**Hand-over after the customer visit**

The customer is a home brand that sells only through its own web shop and ships by parcel. They want a household robot that vacuums and mops, 200,000 a year. Their present returns are mostly parts broken in the post, brushes choked with hair, and complaints about dirty corners.

What they ask for:

- It passes under furniture with 100 mm of clearance and between chair legs 400 mm apart. Mass is 6 kg at most.
- It crosses a 25 mm door sill in one step, and 35 mm made up of two steps.
- It sweeps to within 10 mm of a room corner and mops to within 10 mm of a skirting board.
- Carpets with 8 mm pile stay dry while it crosses them.
- It holds at least 250 ml of dust, 75 ml of clean water and 75 ml of dirty water. Dust, dirty water and the mopping cloth come out without tools.
- Rated power is 65 W at 14.4 V, with at least an hour's running at that power.
- Homes have children and pets. It must pass IEC 60335-1 and 60335-2-2.

It has to work with the station they already sell. That gives 20 V, 2 A through two contacts on the robot's rear, 90 mm apart and 74 mm above the floor, with an infrared beacon midway between them. Water passes through two ports 65 mm apart and 34 mm above the floor. Dust is drawn out from underneath, at a point 150 mm ahead of the robot's rearmost edge and 8 mm right of its middle.

The shop price will be about 450 euros, so they are aiming at 150 euros ex works, packed. They have no preference on suppliers or how anything is made.

**Design reasoning**

I take a round body, because it can turn on the spot beside a wall without catching. At 350 mm across and 90 mm high it leaves 10 mm under the furniture. The mass allowance is 5.2 kg, or 51 N, and the legs have to lift that.

The drive wheels stand at the middle, 236 mm apart, with the main brush between them and a caster in front. The battery lies ahead of the brush with the board over it. The mop and the two water tanks lie behind the wheels, so water stays at the far end from the electronics.

**Sills: wheels alone cannot do it**

A 70 mm tyre meets a 25 mm step at arccos(10/35) = 73 degrees. To pull itself up it would need a friction coefficient of 3.4. Bringing that down to 1 takes a radius of 25/(1 - cos 45°) = 85 mm, and a 170 mm wheel does not fit under a 100 mm sofa. So each wheel gets a leg that swings down past the tyre and lifts. It reaches 57 mm from the axle, 22 mm beyond the tread.

The leg motor gives 0.37 N m. Through 4.67:1 and losses that is 1.55 N m, or 1.55/0.057 = 27 N at the tip with the leg level. Two legs give 54 N against the robot's 51 N, and up to 95 N at their peak torque.

At the peak of 2.7 N m the last leg gear carries 2.7/0.0224 = 121 N on teeth 3.7 mm wide. That is about 95 MPa, more than acetal stands, so the leg gears are sintered steel. The wheel train peaks at 0.7 N m and 31 N, about 35 MPa in its 12-tooth pinion, and can be moulded if an endurance run bears it out.

The wheel arms swing 16 mm at the axle. They hold two motors and two gear trains on exact centres in thin walls, so I make them as zinc die castings, like the legs. Each wheel has 0.37 N m at 83 rpm, which gives 10.6 N of push and 0.3 m/s.

**Corners and skirting boards**

A side brush hub must sit inside the round outline. From there the corner of a room is 95 mm away. Bristles that long would reach under the drive wheel, whose tyre stands 3 mm off the floor only 85 mm behind the hub. I keep the bristles at 64.5 mm and let the right brush swing forward on a 42 mm arm. After 60 degrees its hub is 67.4 mm from the corner, so the bristle circle ends 3 mm short.

An arm that sticks out gets hit. If its motor drove it rigidly, 30 N at the hub would mean 1.26 N m, and about 66 MPa in the acetal sector's teeth, which is their yield. So a spring swings the arm out and the motor only draws it back, through a loose sector. A knock from ahead folds the arm in and does not reach the gears. One from the right can still press on them: 30 N on a 22.7 mm lever is 0.68 N m, over the drive's peak of 0.5. So the arm needs an outer stop on the chassis, which isn't in the model yet, and then a test. For the parcel it is folded inside the outline.

For the mop I weigh a flat cloth, spinning pads and a roller. Cloth and pads carry their dirt along until they reach the station. A roller can be sprayed, scraped and drained as it turns, which suits small tanks. The roller is 245 mm long and 44 mm across. It slides out 45 mm to the right, and its flat end cap leaves the pile 4 mm from the wall.

A rack lifts the mop until the pile clears the floor by 10 mm. Lowered, the carrier floats and presses with an estimated 7 N. Even at a friction coefficient of 1 the roller needs 7 × 0.022 = 0.15 N m, and its motor gives 0.2, which leaves 0.05 for the scraper's drag, still to be measured. The lift motor gives 0.1 N m on a pinion of 4.8 mm radius, about 19 N after losses. Raising the mop takes roughly 14 N, springs included.

**Hair and dust**

The main brush runs at 1,070 rpm from a 9,500 rpm motor through 8.9:1. Hair is a leading cause of returns, so the brush cuts its own. A fixed comb and a moving blade lie in the core, with their teeth just outside its surface. A slanted cam strokes the moving blade 1.15 mm each way, but only when the brush runs backward, because a one-way clutch lets the cam turn along in normal cleaning. The guard unclips and the brush lifts out.

The bin is stepped: a shallow shelf over the brush and a deep sump behind it, where the station empties it. Below and ahead of the filter the sections add up to 165 + 73 + 62 = 300 ml, less about 20 for draft, ribs and finger grips. A bought blower stands beside it. With the bin out a child could reach the impeller, so three bars across the intake leave gaps of 4 mm.

**Seeing the room**

A turning lidar has to look over the lid, and only 10 mm is left there, in the place where sofas and parcels hit first. I use a fixed solid-state lidar behind the front glass, above the camera. It sees 120 degrees, so the robot must turn on the spot for a full view.

**Making it for the price**

At 200,000 a year moulds pay for themselves. Bumper, rear shell and lid are ABS. Chassis and deck are flame-rated PC-ABS, because they surround the pack and the board; the battery cover is die-cast zinc. Plastic gears are acetal or nylon; the brush housing and the mop carriage are glass-filled nylon.

The cost aim pushes me to repeat parts. One tank moulding serves for clean and dirty water, one brush half is used twice, and one type of small gear motor, used three times, does the arm, the lift and the slide. Those three axes, and the legs, find their zero against stops at limited current, which saves end switches.

**Leads, hoses and assembly**

Each lead has a keyed socket on the board. The wheel motors sit on the arms' pivots, so their leads hardly move. The mop's hoses run in loops that take up the slide and the lift.

The chassis first gets its drop sensors from above and the caster from below. Then it is filled from above: brush head, wheel modules, side brush drives, mop carriage, blower, pumps and clean tank. Rear shell, mop carrier and bumper come from below, then camera, board and deck from above. Battery, brushes, roller and bin go in last, so they are also the parts that come out first in service.

**Check against the brief**

- Height: met, 90 mm. Width: met, 350 mm over the body and 369 mm over the bristles.
- Mass: not shown. 5.2 kg is an allowance; the parts' weights have to be summed.
- Sills: to be tested. I estimate 30 mm in one step and 40 mm in two. But a 25 mm step meets the bumper, whose hem is 22.5 mm up, so how the legs raise the nose first has to be worked out.
- Corner: on the robot's right the bristle circle comes to 3 mm, but the tips curl up off the floor, so pick-up there is to be tested; if it's poor, the tufts need a flatter curl.
- Skirting: met on the robot's right, 4 mm with the end cap touching the board. It has to follow walls on that side.
- Dry carpet: to be tested. If wheels and caster all sink right through 8 mm of pile, 2 mm remain. If the caster sinks just over 3 mm less, the robot tips back and the mop touches; then it has to rise further. With the power off only the 380:1 gearing holds the mop up.
- Hair: to be tested with long hair wound on the brush.
- Dust: to be tested. There is room for about 280 ml, but only about 145 below the inlet's rim; if dust falls back before 250 ml, the inlet needs a flap. Clean water: met, 86 ml. Dirty water: to be tested; the tank holds as much, but the pump stops at a level sensor whose middle stands at about 78 ml. If it trips under 75, it must go higher.
- Emptying without tools: met for bin, dirty water box and roller. The side brushes need a screwdriver.
- Running time: met with a new pack, 14.4 × 5.2 / 65 = 1.15 h. Below 4.5 Ah, 87 % of new, it misses the hour; if the customer wants it from an aged pack too, which I have to ask, it needs bigger cells.
- Rated power: met by a limit in the controller. With the blower at its full 55 W, brush at 6 W and roller at 5 W already make 66 W in mopping. In dry work two wheels at full push take 2 × 0.37 × 8.7 = 6 W, which with blower and brush makes 67 W before side brushes, electronics and losses. So the controller reads the pack's voltage and current, and in both it turns the blower down until the robot takes 65 W. At the motors' rated loads there is enough to take away: brush, roller, wheels and side brushes give 6 + 5 + 6 + 3 = 20 W, which costs 40 W if their motors waste half, and pumps and electronics take about 8 W. That leaves the blower at least 65 - 48 = 17 W. At their current limits brush, roller and wheels alone can take up to (2.2 + 1.5 + 2 × 1.5) × 14.4 = 96 W, so in a jam or a hard push the robot can pass 65 W for a moment, even with the blower off. How far down it goes in use, and what suction is left, has to be measured.
- Station: met in position, with contacts 90 mm apart and 74 mm up, water ports 65 and 34 mm, and the dust port 150 mm from the rear and 8 mm to the right; docking is to be tested.
- IEC 60335 and parcel drops: to be tested.
- Price: not costed; it has to be, packed, before moulds are ordered. Repeated parts, moulded gears and missing end switches serve it.

The battery cover is thin and held only at its ends, 152 mm apart; screws halfway along its long edges would cost room beside the main brush. In PC-ABS it would sag about 2 mm under the pack. I could accept that under a belly 10 mm off the floor, but not in the post: in a 50 g drop the lithium pack pulls with 0.42 × 9.81 × 50 = 206 N. Spread over the 120 mm of the foam pad, that bends the cover with 206 × (152/4 - 120/8) = 4,740 N mm. At 45 mm wide and 2.2 mm thick this is 130 MPa, more than twice what PC-ABS stands, and the pack would break out. So the cover is a zinc die casting, which yields at about 200 MPa. It weighs 110 g, where plastic would weigh 20, and in such a drop its own weight pulls with another 0.11 × 9.81 × 50 = 54 N. That adds 54 × 152/8 = 1,030 N mm, which brings the zinc to about 160 MPa, and it bows some 4 mm. Before I release it for moulds it must be drop-tested with the pack in.

design.py (build123d, millimetres) builds the pieces and their assembly, and ends with product, the parts list, where each made piece names the folder of its shop programs. Its other words: bodies: what moves as one, the first standing still; joins: how the copies of a body hold; joints: a tree, each at 0 in the pose drawn; stops: copies that meet at the end of a range; couples: gears, screws, belts and cables; followers: pushed along until they touch; rolls: how it runs on the floor; springs: their two ends; cables: drawn only; order: each copy with the way it comes from, and how far; show: about six seconds of the product at work; along: threaded on before the wire is fixed; bends: pressed aside as the other moves; yearly: how many are made in a year; spec: the ratings, loads, sizes and flows of such a product; drives: what moves each axis; tools: tool points with their payload. Part 1 of 5:

FILE: design.py
"""Robot vacuum cleaner with roller mop, swinging side brush and two climbing legs.

It drives toward -y, and +x is its left side. Heights are measured from the working floor."""
import math
from functools import cache

from build123d import *


LEFT, RIGHT = 1, -1
SIDES = (LEFT, RIGHT)
DRAFT, PIN_DRAFT, SHUT_OFF = 0.5, 0.7, 3  # the last is the lean of edges at which a mould's halves shut on each other
SKIN, WALL, THIN, RIB, EAR_T = 3.0, 2.5, 2.0, 1.6, 3.0
CORNER_R, SMALL_CORNER_R, THIN_CORNER_R = WALL / 2, 0.9, 0.5  # inside corners of the mouldings
PILOT, SMALL_PILOT, CLEAR, SMALL_CLEAR = 2.3, 1.75, 3.2, 2.5  # holes for thread-forming screws 2.9 and 2.2
ZINC_PILOT = 1.95  # for a 2.2 screw in a die casting
BOSS_R, PILOT_DEPTH, LEAD_IN, WASHER = 3.2, 8, 0.3, (CLEAR, 12, 1)

# Body
BODY_R, TOP, HEM, BELLY = 175, 90, 22.5, 10
SKIRT_R, SKIRT_Z = 157, 16.8
DROP = 16  # wheel travel
FLOOR = BELLY + SKIN
DISH_R, DISH_FLAT_R, DISH_EDGE_Z, RIM_Z = 153, 138, 16.6, 27
BUMPER_END, SHELL_START, TONGUE_R, TONGUE_Z, BUMPER_TRAVEL = 14, 24, 169.3, 25.1, 3.5
LAND_Z, LAND_TOP, EAR_Z, EAR_TOP = 21.7, 24, 24.2, 32.5
BUMPER_SKEW = (2, 1.4)  # sideways and forward play of its ends
SKIRT_WELLS, SKIRT_WELL_R = (0, 61, -61), 166  # angles from the front
GUIDES = [(s * x, y) for x, y in ((72, -146), (163, -12)) for s in SIDES]
SHELL_SCREWS = [(161, 35), (-161, 35), (75, 145), (-75, 145), (143, 78)]
SPRING_X, SPRING_Z, SPRING_FRONT, SPRING_BACK = 56, 30, -159, -135  # bumper springs
BUMP_SWITCH, SWITCH_REACH, SWITCH_H, SWITCH_STROKE, OVERTRAVEL = (159.5, 20), 12.5, 4.3, 1.8, 2
BUMPER_TRIPS, LIFT_OFF_PRESS = 2.1, 1  # the bumper's travel at which a switch closes, and the overtravel under a hanging wheel
NOTCH_ANGLE, NOTCH_FOOT, NOTCH_HEAD, NOTCH_TOP, NOTCH_BEVEL = 43, 40.5, 36.5, 41.4, 1.7
PANEL_W, PANEL_H, PANEL_R, PANEL_Z, PANEL_T = 151, 52, 13, 56, 1.4
BEZEL_W, BEZEL_H, BEZEL_R, BEZEL_BACK = 89, 42.4, 9, -160
GLASS_W, GLASS_H, GLASS_R, GLASS_T = 83, 36.8, 6.5, 1
CAMERA_FRONT, CAMERA_BACK, LENS_X, LENS_Z = -162.3, -144, 26, 50.7
CAMERA_FEET, CAMERA_SEAT, CAMERA_SCREW_X, CAMERA_EAR_Y = [(13, -138), (-13, -138)], 35.3, 37, -151
CAMERA_H, MODULE_FRONT, MODULE_BACK = 12, CAMERA_FRONT + 3.4, CAMERA_EAR_Y + 1.6  # camera and lidar
LIDAR_Z, LIDAR_BODY, LIDAR_NOSE, LIDAR_FACE, LIDAR_PLAY = 65.5, (36, 14), (30, 10), -160.5, 0.2
LIDAR_LENS_X, LIDAR_LENS_R, LIDAR_SCREW_X, LIDAR_EAR_R = 8, 3, 23, 4
LIDAR_WINDOW_T, GLASS_LEDGE = 0.38, 1.2
MODULE_SCREWS = {name: [(s * x, z) for s in SIDES] for name, x, z in (("camera", CAMERA_SCREW_X, LENS_Z), ("lidar", LIDAR_SCREW_X, LIDAR_Z))}
WINDOW_Y0, WINDOW_Y1, WINDOW_H, WINDOW_R = -52.5, -21.5, 40, 8
VENT_Y0, VENT_Y1, VENT_TOP, VENT_PITCH, VENT_H, VENTS = 32, 45, 82, 4.5, 1.8, 10
CONTACT_ANGLE, CONTACT_Z, CONTACT_SEAT, CONTACT_T = 15, 74, 173.9, 0.46
CONTACT_PAD, CONTACT_TAIL = (-4.6, 2.6, 11), (3.2, 1, 6, 6)  # ends and half width; start, radius, width and length
DECK_Z, DECK_TOP, LID_R, LID_T, POST_TOP, MAGNET_T = 83, 86, 167, 3.2, 79, 2
DECK_POSTS = [(50, -119), (-50, -119), (-85, 36), (132, 62), (-110, 82), (100, 102)]
MAGNETS = [(s * x, y) for x, y in ((70, -138), (122, 98)) for s in SIDES]
LID_PEGS, PEG_HOLE, PEG_SLOT = [(s * 100, 64) for s in SIDES], 4, 2  # the left peg stands in a hole, the right in a slot so much longer
BUTTON_Y, BUTTON_R, DISC_T = -95, 30.5, 0.61
BUTTON_SEAT, BUTTON_RIM, BUTTON_FOOT, BUTTON_PLAY, SWITCH_CLICK = 80, 81.1, 71.4, 0.4, 0.25
DISC_R, LENS_OPENINGS, LENS_PLATE_TOP = 30.1, (12.2, 8.2, 9), 56.4
LIDAR_WINDOW_FOOT = LENS_PLATE_TOP + LIDAR_PLAY
SPEAKER_AT = (-76, 0)

# Battery, board and sensors
BATTERY, BAY_Y, BAY_TOP, COVER_SCREW_X, COVER_CUP_Z = (135, 38, 38), -80, 52, 76, 14.8
BATTERY_PAD = (120, 20, 2.5)
BOARD_Z, BOARD_T, BOARD_R = 60, 1.6, 2
BOARD_OUTLINE = [(100, -55), (-100, -55), (-100, -84), (-66, -84), (-66, -111), (-38, -111), (-38, -135), (38, -135), (38, -111), (66, -111), (66, -84), (100, -84)]
BOARD_SCREWS = [(s * x, y) for x, y in ((62, -62), (60, -98)) for s in SIDES]
BATTERY_SOCKET, BAY_HATCH = (46, -82), (4, 66, -94.5, -71)  # under the board, reached through the bay's roof
# Keyed sockets on the board: series, ways, x, y, turn. Charger, motors on a bridge and motors on a low-side switch each have a plug of their own
SOCKETS = {"level": ("ZH", 4, 86, -80, 0), "charger": ("PH", 3, 16, -59.5, 0), "blower": ("XH", 6, 47, -59.5, 0), "main brush": ("XH", 2, -53, -59.5, 0), "mop roller": ("XH", 2, 32.3, -59.3, 0),
           "left wheel": ("PH", 6, 91, -59.5, 0), "right wheel": ("PH", 6, -91, -59.5, 0), "left leg": ("PH", 6, 75, -59.5, 0), "right leg": ("PH", 6, -75, -59.5, 0),
           "left side brush": ("PH", 2, 56, -107, 0), "right side brush": ("PH", 2, -56, -107, 0), "clean pump": ("PH", 2, 24, -59.5, 0), "dirty pump": ("PH", 2, -18, -59.5, 0),
           "brush arm": ("ZH", 6, -74, -80, 0), "mop lift": ("ZH", 6, -42, -59.5, 0), "mop slide": ("ZH", 6, -29, -59.5, 0),
           "left bumper": ("ZH", 2, 96, -68, 90), "right bumper": ("ZH", 2, -96, -68, 90), "left lift-off": ("ZH", 2, 96, -75, 90), "right lift-off": ("ZH", 2, -96, -75, 90),
           "left front drop": ("ZH", 3, 34, -129, 90), "right front drop": ("ZH", 3, -34, -129, 90), "left rear drop": ("ZH", 3, 8, -59.5, 0), "right rear drop": ("ZH", 3, -10, -59.5, 0),
           "left side drop": ("ZH", 3, 95.5, -81, 0), "right side drop": ("ZH", 3, -95.5, -81, 0),
           "wall": ("ZH", 4, -86, -80, 0), "carpet": ("ZH", 4, -34, -118, 90), "dock": ("ZH", 3, -1, -59.5, 0), "speaker": ("ZH", 2, -62, -89, 90), "camera": ("SH", 6, -20, -122, 0),
           "lidar": ("SH", 4, 25, -124, 0)}
DROP_SENSORS, DROP_SEAT, DROP_EAR = [(34, -146, 0), (-34, -146, 0), (38, 134, 180), (-38, 134, 180)], 21, (4, 11)
SIDE_DROP_AT, SIDE_DROP_SIZE = (157.5, -33.5), (5, 11.6)  # ahead and outboard of each wheel
CARPET_AT, CARPET_R = (-32, -121), 7
WALL_SENSOR_AT = (-157.5, -23)
LEVEL_X, LEVEL_Z, LEVEL_PAD = 54, 68, (10, 2, 8)

# Wheel modules; u runs from the axle forward along the arm, v up, w outward from the arm's inner face
TYRE_R, TYRE_W, TRACK, RIM_R, RIM_TAPER, TREAD_BLOCKS = 35, 14.8, 236, 33, 0.2, 24
ARM_L, ARM_X, ARM_W, ARM_END_R, PIVOT_Y, PIVOT_Z = 63, 126, 14.6, 25.7, -61, 35
TILT = math.degrees(math.asin(DROP / ARM_L))
AXLE_Y, AXLE_Z = PIVOT_Y + ARM_L * math.cos(math.radians(TILT)), PIVOT_Z - DROP
WELL = [(106, -81.5), (144.5, -81.5), (153.4, -68), (153.4, 42), (106, 42)]
WELL_IN, WELL_OUT, WELL_RISE, HOOD_TOP = WELL[0][0], WELL[2][0], (162, 191), 82.8
HOOD_SCREWS = [(102.3, -81), (102.3, 37), (157.5, -44)]
FINE, COARSE, PINION_Z, SHIFT = 0.5, 0.8, 12, 0.3  # modules, teeth and profile shift of the pinions
FIRST_Z, SECOND_Z, WHEEL_Z, IDLER_Z = 48, 40, 56, 30  # 62:1 to the wheel, 4.67:1 to the leg
PLANES = [(2.4, 6.2), (6.5, 10.3), (10.6, 14.3)]
SECOND_U = COARSE * (PINION_Z + WHEEL_Z) / 2
FIRST_U = SECOND_U + COARSE * (PINION_Z + SECOND_Z) / 2
IDLER_ANGLE, LEG_MOTOR_ANGLE, LEG_SHIFT, BACKLASH = 42, 9, 0.15, 0.1  # shift and backlash in modules
MOTOR_PINION, MICRO_PINION_BORE = (2.27, 3.8), (3.05, 2.55)  # bore and width; diameter and over the flat
LEG_PINION_BORE, LEG_IDLER_BORE = (4.1, 3.6), 3.12  # with room for what hardening moves
GEAR_PIN_L, GEAR_PIN_FEET, END_PLAY = 14, (0.8, 0.8, 1.8), 0.1  # each pin is shut in between two blind holes
COLLAR_R, JOURNAL_R, LEG_COLLAR_R, COLLAR_L, STUB_R = 16.6, 15.6, 13, 21, 3
HORN_V, PEG_R, SUSPENSION_WIRE = 42.5, 2.5, 0.8
SPRING_ANCHOR = (29, PIVOT_Z + HORN_V)
ARM_SCREWS = [(72.8, 0), (60, 28), (8, 28), (20, -19.5)]
LEG_W0, LEG_T, LEG_REACH, LEG_TIP_R, LEG_STOWED, LEG_FLAT, LEG_SWING = 18.1, 4.4, 57, 7, 57, 19, 165
LEG_PIP = 24.4  # the well's wall keeps the leg on its key
AXLE_END, GEAR_GATE_R = -9.4, 6  # the gate's scar on the axle's end stands clear of the wheel; place of the gate on a gear's face
LEG_SHOULDER = LEG_W0 - 0.3  # the leg seats on the key's end only
LEG_LUG_R, LEG_LUG_AT, LEG_LUG_TOP = 2, (14.5, 150), 19.8  # stop of the leg: radius and angle of its place

# Caster
CASTER_Y, CASTER_R, CASTER_TRAIL, CASTER_WHEEL_R, CASTER_WHEEL_W = -133, 19.5, 7, 11, 20
CASTER_ROOF, CASTER_STEM_R, CASTER_SOCKET_TOP, CASTER_AXLE = 27, 4, 38, (3, 28)

# Side brushes
HUB_X, HUB_Y, BRUSH_ARM_ANGLE, BRUSH_SWING = 120, -97, 27.3, 60
CASE_R, CASE_Z0, CASE_SPLIT, CASE_Z1 = 14.5, 25, 26.8, 39.7
BRUSH_Z, SECTOR_Z, SWING_MOTOR_ANGLE = 44, 44, 170  # 49:1 to the brush, 3.67:1 to the arm
BRUSH_STEP = FINE * (PINION_Z + BRUSH_Z) / 2
BRUSH_PLANES, BRUSH_PIN_FEET = [(27.2, 30.4), (30.7, 33.9), (34.2, 37.4)], (26.7, 26, 26.4)
BRACKET_Z, BRACKET_TOP, BRUSH_POSTS = 49.1, 51.6, [(79.5, -93), (63.5, -126.5)]
SECTOR_FOOT, SECTOR_TEETH, SEAT_R, SEAT_ANGLES, KEY_ANGLE, KEY_W = 44.2, (-6.5, 3.5), 15.2, (-98, 0, 98), -150, 3
KEY_WINDOW_R, SECTOR_BRIDGE = SEAT_R + 0.3, (KEY_ANGLE - BRUSH_SWING - 24, KEY_ANGLE + 20)  # the sector's rim passes outside the key between these angles
SWING_WIRE, SWING_COIL_R, SWING_PITCH, SWING_LEG, SWING_PEG = 1, 15.9, 1.2, 17, (21, 7.5, 1.5)  # torsion spring, and its peg on the arm
NOSE_PAD = (20, 6, 32.5)  # width, height and middle of the shallow field round the arm's nose
DRUM_R, DRUM_FOOT, TUFT_R, TUFT_SPREAD, STRANDS = 13, 17, 64.5, 90, 7
NECK_ROOT, KNEE, KNEE_Z, SLEEVE_SWEEP, SLEEVE_T, SLEEVE_HALF = (3, 8), (15.5, 14.5), 13.3, 35, 3.8, 3.6  # each arm leaves the hub forward and sweeps back at its knee
TUFT_ROOT, SLEEVE_END, TUFT_T = 10, 18, 1.5
SLEEVE_LINE = [(0, KNEE_Z), (1.5, KNEE_Z), (SLEEVE_END, 4.6), (35, 0.2), (58, 4)]  # from the knee to the bristles' tips

# Main brush
ROLL_Y, ROLL_Z, ROLL_R, ROLL_CORE_R, ROLL_X0, ROLL_X1, ROLL_MID = -25, 18, 18.6, 11, -80, 64, -4
HOUSING_R, HOUSING_X0, HOUSING_X1, PLENUM_TOP = 21.5, -91, 87, 40.5
FLOAT_Y, FLOAT_X, FLOAT_PIN_END, FLOAT_ANGLE, FLOAT_STOP = 30, 54, 62, 7.5, (94, -30.2)
DRIVE_ANGLE, MAIN_BIG_Z, MAIN_SMALL_Z, MAIN_OUT_Z = 35, 60, 18, 32  # 8.9:1
MAIN_PLANES, MAIN_CASE_W, MAIN_PIN, TANG = [(2.3, 5.5), (5.8, 9.1)], 9.4, (0.9, 10), (4.7, 3.6)
GUARD_Z, SKID_Z, GUARD_RIBS, GUARD_PITCH, LATCH_X, LATCH_Z, LIP_L = 8, 1.6, 8, 24.4, (-49, 41), 19, 170
BLADE_T, BLADE_POSTS, BLADE_END, TOOTH_PITCH, CAM_X, CAM_ANGLE = 0.46, (-45, 5, 54), -64, 3, 68.6, 8
BLADE_EDGE, BLADE_BEVEL, BLADE_PAD, BLADE_PAD_XS = 12, 15, (10, 8, 4), (-28, 30)
BLADE_TIP, COMB_TIP, SHOE_AT, SHOE_R, SHOE_L = 11.8, 13, 8.2, 1.8, 3
CUTTER_THROW = SHOE_AT * math.tan(math.radians(CAM_ANGLE))
CLUTCH, CAM_R, CAM_T = (10, 16, 5.4), 10, 3.2
CLUTCH_X, BEARING_X, BRUSH_CAP_END, BRUSH_CAP_SEAT = CAM_X + CAM_T + 0.5, 78.1, HOUSING_X1 - THIN - 0.4, 79.7
MOUTH, MOUTH_SEAL_T, FIN_ROOT, HOUSING_GATE_X = (-24, 16, -28, -12), 10.4, 5, 32

# Bin and blower
BIN_X, BIN_Y0, BIN_Y1, SUMP_Y, BIN_TOP, BIN_SHELF, BIN_BOTTOM, BIN_WALL = 46, -52, 46, 4.5, 84, 50.5, 16, 1.8
BIN_R, BIN_CATCH = 3, (12, BIN_TOP - 16, BIN_TOP - 11)  # corners; width, foot and top of the lid's catches
BIN_WELL_Z, BIN_GRIP_Y, INLET_H = 48, -30, 6
FILTER, FILTER_Z, FILTER_SEAL_T, PORT, FLAP_T = (-42, 42, -9, 41), (67, BIN_TOP - 0.1), 3, (-26, 10, 16, 34), 3
FILTER_END, FILTER_RIM = (*FILTER[2:], FILTER_Z[0], BIN_TOP - 2.2), 2.6
BLOWER_Y, BLOWER_Z, BLOWER_R, BLOWER_X0, BLOWER_X1, BLOWER_FEET, BLOWER_SEAT = 18.5, 51.5, 29, 70, 92, [(81, 12), (81, 30)], 15.5
FLAP = (PORT[0] - 2.5, PORT[1] + 2.5, PORT[2] - 4, PORT[3] + 2.5)
DUCT_X, DUCT, DUCT_STEP, DUCT_SEAL_T = 48.4, (-10, 42, 36, 82.3), (6, 62), 4
INLET_R, GRILLE_BARS, GRILLE_PITCH = 10.4, 3, 5.6  # the blower's inlet and the finger guard across it
SEAL_SINK = 0.3  # the foam seals are drawn unsqueezed, into both their faces; they give 25 to 40 %

# Mop
MOP_Y, MOP_Z, MOP_R, TUBE_R, TUBE_BORE_R, MOP_X0, MOP_X1, MOP_SLIDE = 86, 32, 22, 18.5, 17.5, -137, 108, 45  # slid out, the pile ends 4 from a wall
MOP_LIFT, MOP_FLOAT = 14, 3  # raised it clears the floor by 10; lowered it floats on a flat floor, with travel left to follow a hollow
CARRIER_X0, CARRIER_X1, CARRIER_Y0, CARRIER_Y1, CARRIER_Z0, CARRIER_TOP, CARRIER_PADS = MOP_X0 - 1.5, 111, 52, 112, 18, 58.5, (-60, 80)
TUNNEL, TUNNEL_ROOF, CAP = (-WELL_OUT, 124, 48, 116), 61, (CARRIER_Y0, 109.5, 17, 60.3)
CARRIAGE_X0, CARRIAGE_X1, CARRIAGE_Z, BUSH_FOOT, BUSH_TOP, PIN_GRIP = -48, 58, 60, 52.5, 67, 7
ROD_YS, ROD_Z, ROD_R, ROD_X0, ROD_X1 = (56.5, 104.5), 67, 2, -99, 64
LIFT_PINS, LIFT_MOTOR, SLIDE_MOTOR = [(-36, 63.5), (46, 63.5)], (5, 67, 65.5), (30, 109, 74.5)
RACK_Y0, RACK_Y1, RACK_BACK, RACK_FOOT, RACK_ASIDE = 59, 63.2, -4.5, 49, 2.2  # the carrier goes in aside, so that the rack passes its pinion
RACK_PLAY, RACK_GUIDE, RACK_GUIDE_TOP = 0.2, (7, 3, 2.6), 82  # play at the sleeve's mouth; the guide's depth at root and top, and its thickness
SPRAY, SPRAY_FLOOR, OUTLET_D, OUTLET_PITCH = (MOP_X0 + 1, MOP_X1 - 1, 91.4, 103.6), 1.3, 1.2, 15.4
SPRAY_FORKS, SPRAY_LANE, SPRAY_GROOVE, SPRAY_WELL = 4, 2.2, (1, 0.5), (6, 4.4, 1.8)  # the groove's width and depth; length, width and depth of the well round the elbow
SPRAY_INLET, DRAIN_AT, BARREL_SCREWS, BARREL_NOSE = (-22, 100), (-22, 59), [(57.2, 53), (106.8, 53)], 41
TRAY, TRAY_Z, TRAY_RIM, TRAY_WALL, CRADLE_L = (CARRIER_X0 + 0.2, CARRIER_X1 - 0.2, 54.5, MOP_Y - MOP_R - 0.6), 20, 35, 1.2, 2.4
STRAINER_SLOT, STRAINER_PITCH, STRAINER_ROWS = (12, 0.8), 15, (57.9, 60.1)
SCRAPER_SCREWS = [(DRAIN_AT[0] + k * STRAINER_PITCH, DRAIN_AT[1]) for k in (-6, 2, 7)]
TANK_X, TANK_Y, TANK_W, TANK_D, TANK_H, TANK_WALL, VALVE_Z, TANK_BEARER = 32.5, 137, 63, 37, 46, 1.6, 7, 25
BUNG_AT, BUNG_R, BUNG_T, ELBOW_TURN = (0, -2), 13, 1.2, 25
PUMP_AT, PUMP_POST, PUMP_SEAT = (87, 128), (70.5, 123), 35
DOG_SQUARE, DOG_L, DOG_BORE = 10, 7.5, (6.05, 5.55)
MICRO_SHAFT, MICRO_BACK, MICRO_SCREWS, MICRO_GEAR = 7.5, 31, 4.5, (4, 7.4)  # micro gear motor and its pinion's place


# ---------------------------------------------------------------- sketches and features

def polar(r, angle, at=(0, 0)):
    return at[0] + r * math.cos(math.radians(angle)), at[1] + r * math.sin(math.radians(angle))


def bearing_of(a, b):
    return math.degrees(math.atan2(b[1] - a[1], b[0] - a[0]))


def disc(r, x=0, y=0):
    return Face(Wire.make_circle(r, Plane((x, y, 0))))


def outline(points, r=0):
    clockwise = sum(a[0] * b[1] - a[1] * b[0] for a, b in zip(points, points[1:] + points[:1])) < 0
    face = Face(Wire.make_polygon([(*p, 0) for p in (points[::-1] if clockwise else points)]))
    return face.fillet_2d(r, face.vertices()) if r else face


def rect(x0, x1, y0, y1, r=0):
    return outline([(x0, y0), (x1, y0), (x1, y1), (x0, y1)], r)


def panel(w, h, r=0, x=0, y=0):
    return rect(x - w / 2, x + w / 2, y - h / 2, y + h / 2, r)


def hull(*circles):
    """The belt line round circles (x, y, r)."""
    reach = lambda c, a: c[0] * math.cos(a) + c[1] * math.sin(a) + c[2]
    ring = [max(circles, key=lambda c: reach(c, k * math.pi / 180 + 0.001)) for k in range(360)]
    ring = [c for c, before in zip(ring, ring[-1:] + ring) if c != before]
    ways = [bearing_of(a, b) - math.degrees(math.acos((a[2] - b[2]) / math.dist(a[:2], b[:2]))) for a, b in zip(ring, ring[1:] + ring)]
    edges = []
    for c, after, come, go in zip(ring, ring[1:] + ring, ways[-1:] + ways, ways):
        edges.append(Edge.make_three_point_arc(polar(c[2], come, c), polar(c[2], come + (go - come) % 360 / 2, c), polar(c[2], go, c)))
        edges.append(Edge.make_line(polar(c[2], go, c), polar(after[2], go, after)))
    return Face(Wire(edges))


def slot(a, b, r):
    return hull((*a, r), (*b, r))


def arc_slot(points, r):
    return Face(Wire([Edge.make_three_point_arc(*points)]).offset_2d(r))


def inset(sketch, by):
    return Face(sketch.outer_wire().offset_2d(-by, kind=Kind.INTERSECTION))


def d_shape(d, over_flat):
    return (disc(d / 2) - rect(-d, d, over_flat - d / 2, d)).face()


def teeth(module, count, shift=0.0):
    """Involute spur teeth, 20 degrees, thinned for backlash; the first tooth points along +x."""
    pressure, pitch = math.radians(20), module * count / 2
    base, root, tip = pitch * math.cos(pressure), pitch - module * (1.25 - shift), pitch + module * (1 + shift)
    involute = lambda a: math.tan(a) - a
    thick = (math.pi / 2 + 2 * shift * math.tan(pressure) - BACKLASH) / count + involute(pressure)
    half = lambda r: math.degrees(thick - involute(math.acos(min(base / r, 1))))
    start = max(base, root)
    radii, edges = (start, start + 0.45 * (tip - start), tip), []
    for k in range(count):
        at, step = 360 * k / count, 360 / count
        up, down = [polar(r, at - half(r)) for r in radii], [polar(r, at + half(r)) for r in radii[::-1]]
        gap = [down[-1], *([polar(root, at + half(start)), polar(root, at + step - half(start))] if root < base else []), polar(start, at + step - half(start))]
        edges += [Edge.make_three_point_arc(*up), Edge.make_line(up[-1], down[0]), Edge.make_three_point_arc(*down), *(Edge.make_line(a, b) for a, b in zip(gap, gap[1:]))]
    return Face(Wire(edges))


def rack_teeth(first, count):
    """Points (along, above the pitch line) of module 0.8 rack teeth that run with a shifted pinion."""
    slope, pitch, half = math.tan(math.radians(20)), math.pi * COARSE, (math.pi / 4 - 0.05) * COARSE
    return [(first + k * pitch + way * (half - h * slope), h - SHIFT * COARSE) for k in range(count) for way, h in ((-1, -1.25 * COARSE), (-1, COARSE), (1, COARSE), (1, -1.25 * COARSE))]


def meshed(phase, count, mate_count, toward):
    """The angle at which a mating gear stands in the direction toward."""
    return toward + 180 + 180 / mate_count - (phase - toward) * count / mate_count


ALONG = {"Z": (Plane.XY, 1), "X": (Plane.YZ, 1), "Y": (Plane.XZ, -1)}


def prism(sketch, a, b, lean=DRAFT, axis="Z"):
    """The sketch extruded from a to b along an axis, narrowing by lean degrees. Across X it is drawn in (y, z), across Y in (x, z)."""
    plane, sign = ALONG[axis]
    start, way = plane.offset(sign * a), plane.z_dir * sign * math.copysign(1, b - a)
    solid = extrude(start * sketch.face(), abs(b - a), dir=way, mode=Mode.PRIVATE).solid()
    if lean:
        solid = solid.draft([f for f in solid.faces() if abs(f.normal_at().dot(way)) < 0.5], Plane(start.origin, z_dir=way), lean)
    return solid


def pad(sketch, a, b, lean=DRAFT, axis="Z"):
    return add(prism(sketch, a, b, lean, axis))


def pocket(sketch, a, b, lean=DRAFT, axis="Z"):
    return add(prism(sketch, a, b, lean, axis), mode=Mode.SUBTRACT)


def cut(*solids):
    return add(list(solids), mode=Mode.SUBTRACT)


def cup(sketch, a, b, r, lean=DRAFT, axis="Z"):
    """A prism whose far end is rounded all round."""
    solid = prism(sketch, a, b, lean, axis)
    return solid.fillet(r, solid.faces().sort_by(getattr(Axis, axis))[-1 if b > a else 0].edges())


def inside_corners(part):
    """The edges at which two faces meet in a sharp inside corner."""
    sides = {}
    for face in part.faces():
        for edge in face.edges():
            sides.setdefault(edge, []).append(face.normal_at(edge @ 0.5))
    return ShapeList(edge for edge, n in sides.items() if n[0].dot(n[-1]) < 0.7 and part.solid().is_inside(edge @ 0.5 + (n[0] - n[-1]) * 0.05))


def cove(sketch, a, b, r, lean=DRAFT, axis="Z"):
    """A prism with a fillet round its root."""
    box, under = sketch.bounding_box(), a - math.copysign(1, b - a)
    plate = prism(rect(box.min.X - 2 * r, box.max.X + 2 * r, box.min.Y - 2 * r, box.max.Y + 2 * r), a, under, 0, axis)
    both = plate.fuse(prism(sketch, a, b, lean, axis)).solid()
    return both.fillet(r, inside_corners(both)).cut(plate).solid()


def section(points):
    """A profile (r, z) to revolve about Z."""
    return Plane.XZ * outline(points)


def turned(points):
    return revolve(section(points), Axis.Z, mode=Mode.PRIVATE).solid()


def bore(d, x, y, mouth, end, axis="Z", lean=0):
    """A hole with a lead-in at its mouth; a drafted one measures d at half its depth."""
    plane, sign = ALONG[axis]
    mouth, end, off = sign * mouth, sign * end, abs(end - mouth) / 2 * math.tan(math.radians(lean))
    return plane * Pos(x, y) * turned([(0, mouth), (d / 2 + off + LEAD_IN, mouth), (d / 2 + off, mouth + math.copysign(LEAD_IN, end - mouth)), (d / 2 - off, end), (0, end)])


def cored(d, x, y, mouth, end, axis="Z"):
    return bore(d, x, y, mouth, end, axis, PIN_DRAFT)


def pin_seat(d, x, y, mouth, end, grip=5):
    """A hole that is drafted from its mouth and straight where it grips."""
    off = (mouth - end - grip) * math.tan(math.radians(1))
    return Pos(x, y) * turned([(0, mouth), (d / 2 + off + LEAD_IN, mouth), (d / 2 + off, mouth - LEAD_IN), (d / 2, end + grip), (d / 2, end), (0, end)])


def pin(d, x, y, root, tip, axis="Z", lean=0):
    """A round pin with a chamfered tip."""
    plane, sign = ALONG[axis]
    root, tip, r = sign * root, sign * tip, d / 2 - abs(tip - root) * math.tan(math.radians(lean))
    return plane * Pos(x, y) * turned([(0, root), (d / 2, root), (r, tip - math.copysign(LEAD_IN, tip - root)), (r - LEAD_IN, tip), (0, tip)])


def hand(side, points):
    return [(side * p[0], *p[1:]) for p in points]


# Places that follow from the gearing
IDLER_AT = polar(COARSE * (WHEEL_Z + IDLER_Z) / 2, IDLER_ANGLE)
LEG_MOTOR_AT = polar(COARSE * (IDLER_Z + PINION_Z) / 2, LEG_MOTOR_ANGLE, IDLER_AT)
BRUSH_PIVOT = polar(-3 * BRUSH_STEP, BRUSH_ARM_ANGLE, (HUB_X, HUB_Y))
SWING_PIVOT = (-BRUSH_PIVOT[0], BRUSH_PIVOT[1])
SWING_MOTOR_AT = polar(COARSE * (SECTOR_Z + PINION_Z) / 2, SWING_MOTOR_ANGLE, SWING_PIVOT)
HUB_OUT = polar(3 * BRUSH_STEP, 180 - BRUSH_ARM_ANGLE + BRUSH_SWING, SWING_PIVOT)
MAIN_MID_U = COARSE * (MAIN_SMALL_Z + MAIN_OUT_Z) / 2
MAIN_MOTOR_U = MAIN_MID_U + FINE * (MAIN_BIG_Z + PINION_Z) / 2
PINION_R = COARSE * PINION_Z / 2


def on_arm(u, v, tilt=TILT):
    """(y, z) of a point of the wheel arm that hangs down by tilt."""
    return polar(math.hypot(ARM_L - u, v), bearing_of((0, 0), (ARM_L - u, v)) - tilt, (PIVOT_Y, PIVOT_Z))


LEG_MOTOR_DOWN, LEG_MOTOR_UP = on_arm(*LEG_MOTOR_AT), on_arm(*LEG_MOTOR_AT, 0)
DROP_SWITCH = (101.5, LEG_MOTOR_DOWN[0] + 11 + SWITCH_REACH - LIFT_OFF_PRESS, LEG_MOTOR_DOWN[1] + SWITCH_H)
DROP_SCREWS = [polar(math.hypot(*DROP_EAR), turn + bearing_of((0, 0), DROP_EAR), (x, y)) for x, y, turn in DROP_SENSORS]
FLOAT_SCREWS = [(s * (FLOAT_PIN_END + 2.8), FLOAT_Y) for s in SIDES]
FLOAT_CAP = ROLL_Z + 2.7
FLOAT_STOP_Z = ROLL_Z + (FLOAT_Y - ROLL_Y + 1) * math.tan(math.radians(FLOAT_ANGLE))
ROD_SCREWS, ROD_CAP = [(x, y) for x in (ROD_X0 - 2.7, ROD_X1 + 2.7) for y in ROD_YS], ROD_Z + ROD_R
TANK_PEGS = [(s * TANK_BEARER, -11) for s in SIDES]


# ---------------------------------------------------------------- skin

def skin_r(z, inside=0.0):
    """Radius of the drafted side wall at height z."""
    return BODY_R - inside - (TOP - z) * math.tan(math.radians(DRAFT))


def skin(inside=0.0, z0=0, z1=TOP + 10):
    return turned([(0, z0), (skin_r(z0, inside), z0), (skin_r(z1, inside), z1), (0, z1)])


SHELL_OUTER = [(SKIRT_R, SKIRT_Z), (SKIRT_R + 2, SKIRT_Z), (skin_r(HEM), HEM), (BODY_R, TOP)]
SHELL_INNER = [(BODY_R - SKIN, TOP), (skin_r(HEM + THIN, SKIN), HEM + THIN), (SKIRT_R, SKIRT_Z + WALL)]


def shell_section():
    profile = outline(SHELL_OUTER + SHELL_INNER)
    return Plane.XZ * profile.fillet_2d(0.6, [v for v in profile.vertices() if v.Y > TOP - 1 or v.X > BODY_R - 1])


def shell_envelope():
    return turned([*SHELL_OUTER, (SKIRT_R, TOP)])


def shell_end(y, way):
    """All that lies beyond the drafted end of bumper or rear shell."""
    return prism(rect(-200, 200, *sorted((y, y + way * 220))), BELLY, TOP + 10, -DRAFT)


def guide_path(x, y, short=0.0):
    """Places of a bush in the bumper: in front it runs straight, at the flanks it has a fan, so that a knock from the side skews the bumper on to that side's switch."""
    across, back = math.copysign(BUMPER_SKEW[0], x), y - BUMPER_TRAVEL + short
    return [(x, y - short), (x, back), *([(x + across, back), (x - across, y + BUMPER_SKEW[1])] if abs(x) > WELL_OUT else [])]


def land_recess(places, grow=0.0):
    return prism(hull(*((*at, 5.2 + grow) for at in (*places, [0.94 * v for v in places[0]]))), BELLY, LAND_Z + grow)


def front_cutters():
    """Seat and opening of the front panel, drawn by a slide."""
    seat = prism(panel(PANEL_W, PANEL_H, PANEL_R, 0, PANEL_Z), -140, -190, 0, "Y").cut(skin(PANEL_T))
    return [seat.solid(), prism(panel(PANEL_W - 16, PANEL_H - 3, PANEL_R - 2, 0, PANEL_Z), -140, -190, 0, "Y").cut(skin(SKIN + 0.5)).solid()]


def window_cutter():
    return prism(rect(WINDOW_Y0, WINDOW_Y1, PANEL_Z - WINDOW_H / 2, PANEL_Z + WINDOW_H / 2, WINDOW_R), -162.5, -190, 0, "X")


def notch_wire(grow, y=None, radius=None):
    """The notch's outline, flat at y or lying on a cylinder."""
    flare = (NOTCH_FOOT - NOTCH_HEAD) / (NOTCH_TOP - HEM) * (HEM - BELLY)
    arch = outline([(-NOTCH_FOOT - flare - grow, BELLY), (NOTCH_FOOT + flare + grow, BELLY), (NOTCH_HEAD + grow * 0.8, NOTCH_TOP + grow), (-NOTCH_HEAD - grow * 0.8, NOTCH_TOP + grow)])
    lay = lambda v: (v.X, y or -math.sqrt(radius ** 2 - v.X ** 2), v.Y)
    edges = arch.fillet_2d(6 + grow, [v for v in arch.vertices() if v.Y > HEM]).outer_wire().order_edges()
    return Wire([Edge.make_spline([lay(e @ (k / 6)) for k in range(7)]) for e in edges])


def notch_cutter():
    wires = [notch_wire(0, y=-140), notch_wire(0, radius=BODY_R - 1.8), notch_wire(NOTCH_BEVEL + 0.4, radius=BODY_R - 0.2), notch_wire(NOTCH_BEVEL + 0.4, y=-190)]
    return Rot(0, 0, -NOTCH_ANGLE) * Solid.make_loft(wires, ruled=True)


def make_bumper():
    with BuildPart() as p:
        revolve(shell_section(), Axis.Z)
        cut(notch_cutter())
        cut(shell_end(BUMPER_END, 1))
        inner = [prism(hull(*((*at, 7.2) for at in guide_path(x, y))), SKIRT_Z, LAND_TOP) for x, y in GUIDES]  # lands for the guide bushes
        for s in SIDES:  # spring seats and switch fingers
            cheek = [(1.9, -168), (4.9, -168), (4.9, SPRING_FRONT + 5), (3.3, SPRING_FRONT + 5), (3.3, SPRING_FRONT), (1.9, SPRING_FRONT)]
            inner += [prism(outline([(s * SPRING_X + way * dx, y) for dx, y in cheek]), SKIRT_Z, SPRING_Z + 4) for way in SIDES]
            face = BUMP_SWITCH[1] - SWITCH_REACH - BUMPER_TRIPS
            inner.append(prism(rect(s * 157.5, s * 174, face - WALL, face), SKIRT_Z, PIVOT_Z + 7))
        add([piece for solid in inner for piece in (solid & shell_envelope() & skin(1)).solids()])
        for x, y in GUIDES:
            cut(land_recess(guide_path(x, y)))
            pocket(hull(*((*at, 2.7) for at in guide_path(x, y, 0.2))), LAND_Z - 1, LAND_TOP + 1, 0)
        cut(*bumper_reliefs())
        for solid in (*front_cutters(), window_cutter()):
            cut(solid)
    return p.part


def bumper_reliefs():
    """Small wells in the skirt, and scoops for wheel wells, side brushes and drop sensors."""
    out = [prism(disc(2.4, *polar(SKIRT_WELL_R, turn - 90)), BELLY, SKIRT_Z + 3.6, 3) for turn in SKIRT_WELLS]
    for s in SIDES:
        hub = ((s * HUB_X, HUB_Y), (s * HUB_X, HUB_Y - BUMPER_TRAVEL))
        out += [prism(outline(hand(s, [(120, -86), (146.4, -86), (156, -72), (156, -20), (120, -20)])), BELLY, HEM + 3, 0),
                prism(panel(17, 19, 3, s * (SIDE_DROP_AT[0] - 1.5), SIDE_DROP_AT[1] - 1.5), BELLY, HEM + 1, 0),
                prism(slot(*hub, 14.6), BELLY, HEM + 2.4, 0), prism(slot(*hub, 20), SKIRT_Z - 1, SKIRT_Z + 4.2, 45)]
    return out + [prism(panel(31, 20, 5, x, y - 3.5), BELLY, HEM + 1, 0) for x, y, turn in DROP_SENSORS[:2]] + [prism(disc(CASTER_R + 4.8, 0, CASTER_Y - BUMPER_TRAVEL), BELLY, HEM + 1, 0)]


def vent_cutters(side):
    return [prism(rect(VENT_Y0, VENT_Y1, z - VENT_H / 2, z + VENT_H / 2, 0.8), side * 166, side * 185, 0, "X") for z in (VENT_TOP - k * VENT_PITCH for k in range(VENTS))]


def contact_place(side):
    return Rot(0, 0, -side * CONTACT_ANGLE) * Plane((0, CONTACT_SEAT, CONTACT_Z), x_dir=(0, 0, 1), z_dir=(0, 1, 0)).location


def rear_cutters():
    """Contact seats, docking eye and water ports."""
    out = [prism(disc(4, 0, CONTACT_Z), 171, 190, 0, "Y")]
    for s in SIDES:
        x = s * CONTACT_SEAT * math.sin(math.radians(CONTACT_ANGLE))
        seat = prism(panel(24, 10, 1, x, CONTACT_Z), 160, 190, 0, "Y") & contact_place(s) * prism(panel(40, 60), 0, 40, 0)
        out += [seat.solid(), prism(panel(14, 10, 1, x, CONTACT_Z), 163, 190, 0, "Y"), prism(disc(5, s * TANK_X, RIM_Z + VALVE_Z), 166, 190, 0, "Y")]
    return out


def mop_opening():
    arch = outline([(CARRIER_Y0 - 2.6, BELLY), (CARRIER_Y1 + 2.6, BELLY), (CARRIER_Y1 + 1.8, CAP[3] + 0.8), (CARRIER_Y0 - 1.8, CAP[3] + 0.8)])
    return prism(arch.fillet_2d(4, [v for v in arch.vertices() if v.Y > HEM]), -100, -190, 0, "X")


def tongue_plan(side):
    """The step that closes the gap behind the bumper; its riser lies flush with the shell's end."""
    riser = SHELL_START + (HEM - 2 - BELLY) * math.tan(math.radians(DRAFT))
    ring, across = disc(TONGUE_R) - disc(TONGUE_R - 2.6), lambda y0, y1: rect(side * 160, side * 173, y0, y1)
    return ((ring & across(BUMPER_END - 4, SHELL_START + 2.8)) + ((disc(173) - disc(TONGUE_R - 2.6)) & across(riser, SHELL_START + 2.8))).face()


def make_rear_shell():
    with BuildPart() as p:
        revolve(shell_section(), Axis.Z)
        cut(shell_end(SHELL_START, -1), mop_opening())
        add([(prism(disc(7.2, x, y), SKIRT_Z, EAR_Z) & shell_envelope() & skin(1)).solid() for x, y in SHELL_SCREWS])
        for s in SIDES:
            add((prism(tongue_plan(s), HEM - 2, DECK_TOP) & shell_envelope()).cut(shell_end(SHELL_START, -1) & prism(disc(200), 0, TONGUE_Z, 0)).solid())
        cut(*(land_recess([at]) for at in SHELL_SCREWS))
        cut(*(prism(disc(CLEAR / 2, x, y), LAND_Z - 1, EAR_Z + 1, 0) for x, y in SHELL_SCREWS))
        pocket(rect(TUNNEL[0] - 1, TUNNEL[1] + 1, TUNNEL[2] - 1, TUNNEL[3] + 1) & disc(168), BELLY, HEM + 3, 0)  # room for the mop tunnel
        cut(*(prism(rect(s * 140, s * (WELL_OUT + 1), 20, 43, 5), BELLY, EAR_Z + 1, 0) for s in SIDES))  # room for the wheel wells
        cut(*vent_cutters(LEFT), *vent_cutters(RIGHT))
        for solid in rear_cutters():
            cut(solid)
    return p.part


def make_front_panel():
    with BuildPart() as p:
        pad(panel(PANEL_W - 0.3, PANEL_H - 0.3, PANEL_R, 0, PANEL_Z), -140, -190, 0, "Y")
        cut(skin(PANEL_T))
        pad(panel(BEZEL_W + 5.4, BEZEL_H + 5.4, BEZEL_R + 2.7, 0, PANEL_Z), -176, BEZEL_BACK, DRAFT, "Y")
        add(skin(), mode=Mode.INTERSECT)
        pocket(panel(BEZEL_W, BEZEL_H, BEZEL_R, 0, PANEL_Z), BEZEL_BACK + 1, -180, -DRAFT, "Y")
        chamfer([e for e in p.edges(Select.LAST) if (e @ 0.5).Y < BEZEL_BACK - 4 and abs((e @ 0).Y - BEZEL_BACK) > 1 and abs((e @ 1).Y - BEZEL_BACK) > 1 and abs((e @ 0.5).X) < BEZEL_W / 2 + 1 and abs((e @ 0.5).Z - PANEL_Z) < BEZEL_H / 2 + 1], 2.3)
    return p.part


def make_side_window():
    with BuildPart() as p:
        pad(rect(WINDOW_Y0 - 3, WINDOW_Y1 + 3, PANEL_Z - WINDOW_H / 2 - 3, PANEL_Z + WINDOW_H / 2 + 3, WINDOW_R + 3), -150, -180, 0, "X")
        add(skin(SKIN), mode=Mode.INTERSECT)
        cut(skin(SKIN + PANEL_T))
    return p.part


def make_contact():
    """Charging contact: a pad with a solder tail bent inward."""
    (x0, x1, half), (start, radius, wide, long) = CONTACT_PAD, CONTACT_TAIL
    with BuildPart() as p:
        pad(rect(x0, x1, -half, half, 1) + rect(0, start, -wide / 2, wide / 2), 0, CONTACT_T, 0)
        with BuildSketch(Plane.XZ):
            with Locations((start, -radius)):
                Circle(radius + CONTACT_T)
                Circle(radius, mode=Mode.SUBTRACT)
                Rectangle(2, 2, align=Align.MIN, mode=Mode.INTERSECT)
            with Locations((start + radius, -radius)):
                Rectangle(CONTACT_T, long, align=(Align.MIN, Align.MAX))
        extrude(amount=wide / 2, both=True)
    return p.part


def make_lid():
    under = TOP - LID_T
    with BuildPart() as p:
        pad(disc(LID_R), DECK_TOP, TOP, 1)
        fillet(p.edges().sort_by(Axis.Z)[-1], 1.5)
        pocket(disc(LID_R - WALL), DECK_TOP, under, 2)
        for r in (56, 134):  # stiffening rings
            pad(disc(r + 0.8) - disc(r - 0.8), under, DECK_TOP + 0.1, 0)
        pad(disc(BUTTON_R + 2.4, 0, BUTTON_Y), under, DECK_TOP + 0.1, 0)
        pocket(disc(BUTTON_R + 0.7, 0, BUTTON_Y), TOP, DECK_TOP, 1)
        add([prism(disc(4.8, *at), under, DECK_TOP + 0.1, 0) for at in MAGNETS] + [pin(3.6, *at, under, DECK_Z) for at in LID_PEGS])
        cut(*(bore(6.1, *at, DECK_TOP + 0.1, DECK_TOP + 0.1 + MAGNET_T) for at in MAGNETS))
    return p.part


def bin_plan(grow):
    return rect(-BIN_X - grow, BIN_X + grow, BIN_Y0 - grow, BIN_Y1 + grow, max(BIN_R + grow, 0.5))


def duct_gap():
    """The bin's well is open where the intake duct meets the bin."""
    return rect(BIN_X - 1, BIN_X + 5, DUCT[0] - 1.2, DUCT[1] + 1.2)

def well_windows():
    """Openings of the deck's well toward the intake duct and over the mop tunnel; their edges lean."""
    return [prism(rect(BIN_X, BIN_X + 5, DUCT[0] - 0.9, DUCT[1] + 0.9), DECK_Z, BIN_WELL_Z, -SHUT_OFF),
            prism(rect(-60, 60, BIN_Y1 - 0.5, 60) + rect(BIN_X - 3, 60, DUCT[1] - 2, 60), TUNNEL_ROOF + WALL + 0.2, BIN_WELL_Z, -SHUT_OFF)]


def deck_wells():
    return [prism(bin_plan(0.8), DECK_TOP, BIN_WELL_Z)] + [prism(disc(4, *at), DECK_TOP, POST_TOP + THIN, 2) for at in DECK_POSTS] + [prism(disc(BUTTON_R + 1, 0, BUTTON_Y), DECK_TOP, BUTTON_SEAT, 2)] + [bore(6.1, *at, DECK_TOP, DECK_TOP - 0.1 - MAGNET_T) for at in MAGNETS]


def peg_slot(grow=0.0):
    return slot(*(polar(s * PEG_SLOT / 2, 0, LID_PEGS[1]) for s in SIDES), PEG_HOLE / 2 + grow)


def make_deck():
    """Inner top deck."""
    with BuildPart() as p:
        pad(disc(LID_R) + (disc(skin_r(DECK_Z, SKIN) - 0.2) & rect(-200, 200, SHELL_START + 4, 200)), DECK_Z, DECK_TOP, 0)
        add([prism(disc(6, *at), DECK_Z, POST_TOP, 2) for at in DECK_POSTS] + [prism(disc(5, *at), DECK_Z, DECK_Z - 1, 0) for at in MAGNETS])
        pad(disc(BUTTON_R + 3.3, 0, BUTTON_Y), DECK_Z, BUTTON_SEAT - THIN, 2)
        pad(disc(7.2, 0, BUTTON_Y), BUTTON_SEAT - THIN, BUTTON_FOOT)
        pad(bin_plan(2.55), DECK_Z, BIN_WELL_Z)  # the bin's well shuts off board and leads
        cut(*well_windows())
        pad(outline([(73.6, 50), (75.6, 50), (75.6, 77), (148, 77), (148, 79), (73.6, 79)]), DECK_Z, TUNNEL_ROOF + WALL + 0.2)  # exhaust channel
        pad(disc(15.8, *SPEAKER_AT) - disc(14.1, *SPEAKER_AT), DECK_Z, DECK_Z - 3, 0)
        cut(*deck_wells())
        cut(cored(10.2, 0, BUTTON_Y, BUTTON_SEAT, BUTTON_FOOT), bore(PEG_HOLE, *LID_PEGS[0], DECK_TOP, DECK_Z), *(prism(disc(CLEAR / 2, *at), POST_TOP, DECK_Z, 0) for at in DECK_POSTS))
        pocket(peg_slot(), DECK_TOP, DECK_Z, 0)
        pocket(peg_slot(LEAD_IN), DECK_TOP, DECK_TOP - LEAD_IN, 45)
        pocket(panel(TANK_W + 1.4, TANK_D + 5, 5, -TANK_X, TANK_Y + 1.8), DECK_Z, DECK_TOP, 0)
        cut(*(prism(disc(1.2, *polar(r, 360 * k / n, SPEAKER_AT)), DECK_Z, DECK_TOP, 0) for r, n in ((4.5, 5), (9.5, 10)) for k in range(n)))
    return p.part


def make_button():
    face = TOP - DISC_T
    with BuildPart() as p:
        pad(disc(BUTTON_R), face, BUTTON_RIM, -PIN_DRAFT)
        pocket(disc(BUTTON_R - RIB), BUTTON_SEAT, face - THIN, 1)
        add(pin(10.2, 0, 0, face - THIN, BUTTON_FOOT, lean=PIN_DRAFT))
        pocket(disc(3), face, BUTTON_FOOT + PILOT_DEPTH + RIB, 1)
        fillet(inside_corners(p.part), SMALL_CORNER_R)
        cut(cored(PILOT, 0, 0, BUTTON_FOOT, BUTTON_FOOT + PILOT_DEPTH))
    return p.part


def make_button_disc():
    with BuildPart() as p:
        with BuildSketch():
            Circle(DISC_R)
        extrude(amount=DISC_T)
    return p.part


def make_guide_bush():
    with BuildPart() as p:
        revolve(section([(CLEAR / 2, -1.1), (4.8, -1.1), (4.8, -0.1), (2.5, -0.1), (2.5, EAR_Z - LAND_Z - LEAD_IN), (2.5 - LEAD_IN, EAR_Z - LAND_Z), (CLEAR / 2, EAR_Z - LAND_Z)]), Axis.Z)
    return p.part


# ---------------------------------------------------------------- camera

def lens_openings(grow=0.0):
    w, h, d = (size + grow for size in LENS_OPENINGS)
    return [panel(w, h, 1.5, -LENS_X, LENS_Z), disc(d / 2, LENS_X, LENS_Z)]


def lens_plate_plan(grow=0.0):
    return (panel(GLASS_W + grow, GLASS_H + grow, GLASS_R, 0, PANEL_Z) & rect(-50, 50, 0, LENS_PLATE_TOP + grow / 2)).face()


def lidar_window_plan(play=0.0):
    edge = GLASS_LEDGE - play
    return (panel(GLASS_W - 2 * edge, GLASS_H - 2 * edge, GLASS_R - edge, 0, PANEL_Z) & rect(-50, 50, LIDAR_WINDOW_FOOT - play, TOP)).face()


def lidar_nose_plan(play=0.0):
    return panel(*(size + 2 * play for size in LIDAR_NOSE), 2 + play, 0, LIDAR_Z)


def camera_room():
    return cup(panel(BEZEL_W - 1 - 2 * THIN, BEZEL_H - 1 - 2 * THIN, BEZEL_R - 2.5, 0, PANEL_Z), CAMERA_BACK, CAMERA_FRONT + 3.2, THIN / 2, DRAFT, "Y")


def camera_foot(x, y, root=0):
    return outline([(x + s * (4.4 + 0.03 * (y + 4.5 - v)), v) for s, v in ((1, y + 4.5), (-1, y + 4.5), (-1, CAMERA_BACK - root), (1, CAMERA_BACK - root))])


def camera_foot_holes():
    return [prism(disc(CLEAR / 2, *at), CAMERA_SEAT + THIN + 0.5, CAMERA_SEAT - 5, 0) for at in CAMERA_FEET]


def make_camera_housing():
    """The camera looks out of its lower half, the lidar out of its upper."""
    with BuildPart() as p:
        pad(panel(BEZEL_W - 1, BEZEL_H - 1, BEZEL_R - 0.5, 0, PANEL_Z), CAMERA_BACK, CAMERA_FRONT, DRAFT, "Y")
        fillet(p.faces().sort_by(Axis.Y)[0].edges(), 1)
        cut(camera_room())
        pocket(panel(GLASS_W + 0.4, GLASS_H + 0.4, GLASS_R, 0, PANEL_Z), CAMERA_FRONT, CAMERA_FRONT + GLASS_T, 0, "Y")
        pocket(lens_plate_plan(0.4), CAMERA_FRONT, CAMERA_FRONT + GLASS_T + CONTACT_T, 0, "Y")
        pocket(lidar_window_plan(LIDAR_PLAY), CAMERA_FRONT, CAMERA_FRONT + GLASS_T + CONTACT_T, 0, "Y")
        for opening in (*lens_openings(), lidar_nose_plan(LIDAR_PLAY)):
            pocket(opening, CAMERA_FRONT, CAMERA_FRONT + 3.2, 0, "Y")
        for x, z in MODULE_SCREWS["camera"] + MODULE_SCREWS["lidar"]:
            add(cove(disc(2.5, x, z), CAMERA_FRONT + 3.2, CAMERA_EAR_Y, SMALL_CORNER_R, 1, "Y"))
            cut(cored(SMALL_PILOT, x, z, CAMERA_EAR_Y, CAMERA_EAR_Y - 7, "Y"))
        for x, y in CAMERA_FEET:
            pad(camera_foot(x, y, 1), CAMERA_SEAT, CAMERA_SEAT + THIN, 0)
        cut(*camera_foot_holes())
    return p.part


def make_lens_plate():
    with BuildPart() as p:
        with BuildSketch():
            add(lens_plate_plan())
            add(lens_openings(), mode=Mode.SUBTRACT)
        extrude(amount=CONTACT_T)
    return p.part


def make_lidar_window():
    """Black film that passes infrared: the dark band behind the glass."""
    with BuildPart() as p:
        with BuildSketch():
            add(lidar_window_plan())
        extrude(amount=LIDAR_WINDOW_T)
    return p.part


# ---------------------------------------------------------------- chassis

DISH_OUTER = [(0, BELLY), (DISH_FLAT_R, BELLY), (DISH_R, DISH_EDGE_Z), (DISH_R - 0.1, RIM_Z)]
DISH_INNER = [(DISH_R - WALL, RIM_Z), (DISH_R - WALL - 0.1, DISH_EDGE_Z + 1.6), (DISH_FLAT_R - 0.5, FLOOR), (0, FLOOR)]
SCOOP_R, SCOOP_TOP, SCOOP_LEAN = 32, CASE_Z0 - 0.4, 42
# Screw posts: place, top, and the level that they stand on
POSTS = [*((x, y, POST_TOP, BELLY) for x, y in DECK_POSTS[:4]), *((x, y, POST_TOP, TUNNEL_ROOF) for x, y in DECK_POSTS[4:]),
         *((x, y, PIVOT_Z, BELLY) for s in SIDES for x, y in hand(s, HOOD_SCREWS[:2])), *((x, y, PUMP_SEAT, BELLY) for s in SIDES for x, y in hand(s, [PUMP_POST])),
         *((x, y, CASE_SPLIT, BELLY) for x, y in BRUSH_POSTS), *((x, y, BRACKET_Z, BELLY) for x, y in hand(RIGHT, BRUSH_POSTS)),
         *((x, y, DROP_SEAT, BELLY) for x, y in DROP_SCREWS), *((x, y, FLOAT_CAP, BELLY) for x, y in FLOAT_SCREWS), (*FLOAT_STOP, FLOAT_STOP_Z, BELLY),
         *((x, y, CAMERA_SEAT, CASTER_ROOF) for x, y in CAMERA_FEET), *((x, y, ROD_CAP, TUNNEL_ROOF) for x, y in ROD_SCREWS)]
# Ears outside the dish: place, top
EARS = [*((x, y, EAR_TOP) for x, y in GUIDES + SHELL_SCREWS), *((x, y, PIVOT_Z) for s in SIDES for x, y in hand(s, [HOOD_SCREWS[2], BUMP_SWITCH])), (*WALL_SENSOR_AT, PIVOT_Z)]


def ear_root(x, y):
    return (math.copysign(WELL_OUT - 1.5, x), y) if abs(x) > WELL_OUT else polar(DISH_R - 1.5, bearing_of((0, 0), (x, y)))


def ear_plan(x, y):
    root = ear_root(x, y)
    across = polar(2.2, bearing_of(root, (x, y)) + 90)
    return (disc(BOSS_R, x, y) + outline([(px + k * across[0], py + k * across[1]) for (px, py), k in ((root, 1), (root, -1), ((x, y), -1), ((x, y), 1))])).face()


def ear_pier(x, y):
    """A raised piece of the rim, with a rib down to the floor, that carries an ear."""
    turn = Rot(0, 0, bearing_of((0, 0), (x, y)))
    return [turn * prism(rect(DISH_R - WALL + 0.2, DISH_R - 0.35, -5.5, 5.5), DISH_EDGE_Z + 1, EAR_TOP), turn * prism(rect(DISH_R - 7, DISH_R - 1, -1.1, 1.1), DISH_EDGE_Z + 0.3, EAR_TOP)]


def side_drop_plan(side, grow=0.0):
    return panel(*(size + 2 * grow for size in SIDE_DROP_SIZE), 0.5 + grow, side * SIDE_DROP_AT[0], SIDE_DROP_AT[1])


def side_drop_seat(side):
    return (side_drop_plan(side, 1.9) + panel(4, SIDE_DROP_SIZE[1] - 1, 0, side * (WELL_OUT + 0.5), SIDE_DROP_AT[1])).face()


def scoop_plan(side, r):
    return disc(r, HUB_X, HUB_Y) if side == LEFT else slot((-HUB_X, HUB_Y), HUB_OUT, r)


def well_plan(side):
    return outline(hand(side, WELL), 4)


def well_rise():
    """The lower edges of the wells rise toward the hem in front."""
    return Pos(0, 40) * turned([(0, BELLY), (WELL_RISE[0], BELLY), (WELL_RISE[1], HEM), (WELL_RISE[1], TOP), (0, TOP)])


def well_room(side, top):
    return prism(inset(well_plan(side), WALL - 0.1), BELLY, top)


def saddle(r, y, z, top):
    """A round seat that is open upward, or downward if top lies below z."""
    return (disc(r, y, z) + outline([(y - r, z), (y + r, z), (y + r + 0.02 * abs(top - z), top), (y - r - 0.02 * abs(top - z), top)])).face()


def post_r(top, base):
    return BOSS_R + 1 if top - base > 45 else BOSS_R


def tunnel_bound():
    """The mop tunnel ends on it, at its open right end."""
    return prism(disc(167) & rect(TUNNEL[0], 200, -200, 200), BELLY, TUNNEL_ROOF + WALL, SHUT_OFF)


def wall_root(plan, level=FLOOR):
    """The fillet on which a wall that rises from the belly meets the floor."""
    return cove(inset(plan, (level - BELLY) * math.tan(math.radians(DRAFT)) + 0.02), level, level + 2 * CORNER_R, CORNER_R)


@cache
def chassis_rooms():
    """Everything that is open to the underside."""
    w, d, h = BATTERY
    rooms = [well_room(s, PIVOT_Z) for s in SIDES] + [prism(scoop_plan(s, SCOOP_R), BELLY, SCOOP_TOP, SCOOP_LEAN) for s in SIDES]
    rooms += [cup(rect(TUNNEL[0] - 20, TUNNEL[1] - WALL, TUNNEL[2] + WALL, TUNNEL[3] - WALL, 5.5), BELLY, TUNNEL_ROOF, CORNER_R),
              cup(panel(w + 4, d + 2, 3, 0, BAY_Y), BELLY, BAY_TOP, CORNER_R), prism(panel(2 * COVER_SCREW_X + 12.4, d + 7.4, 5, 0, BAY_Y), BELLY, BELLY + 2.2, 0),
              prism(disc(CASTER_R + 1.5, 0, CASTER_Y), BELLY, CASTER_ROOF)]
    rooms += [prism(disc(5.3, s * COVER_SCREW_X, BAY_Y), BELLY, COVER_CUP_Z, 2) for s in SIDES] + [prism(disc(3.6, *at), BELLY, BLOWER_SEAT - WALL, 0) for at in BLOWER_FEET]
    rooms += [prism(panel(24, 11, 3, x, y), BELLY, DROP_SEAT - THIN, 3) for x, y, turn in DROP_SENSORS]
    rooms += [prism(disc(post_r(top, base) - 1.6, x, y), top - PILOT_DEPTH - 1.5, base, -DRAFT) for x, y, top, base in POSTS if top - base > 14]
    return rooms
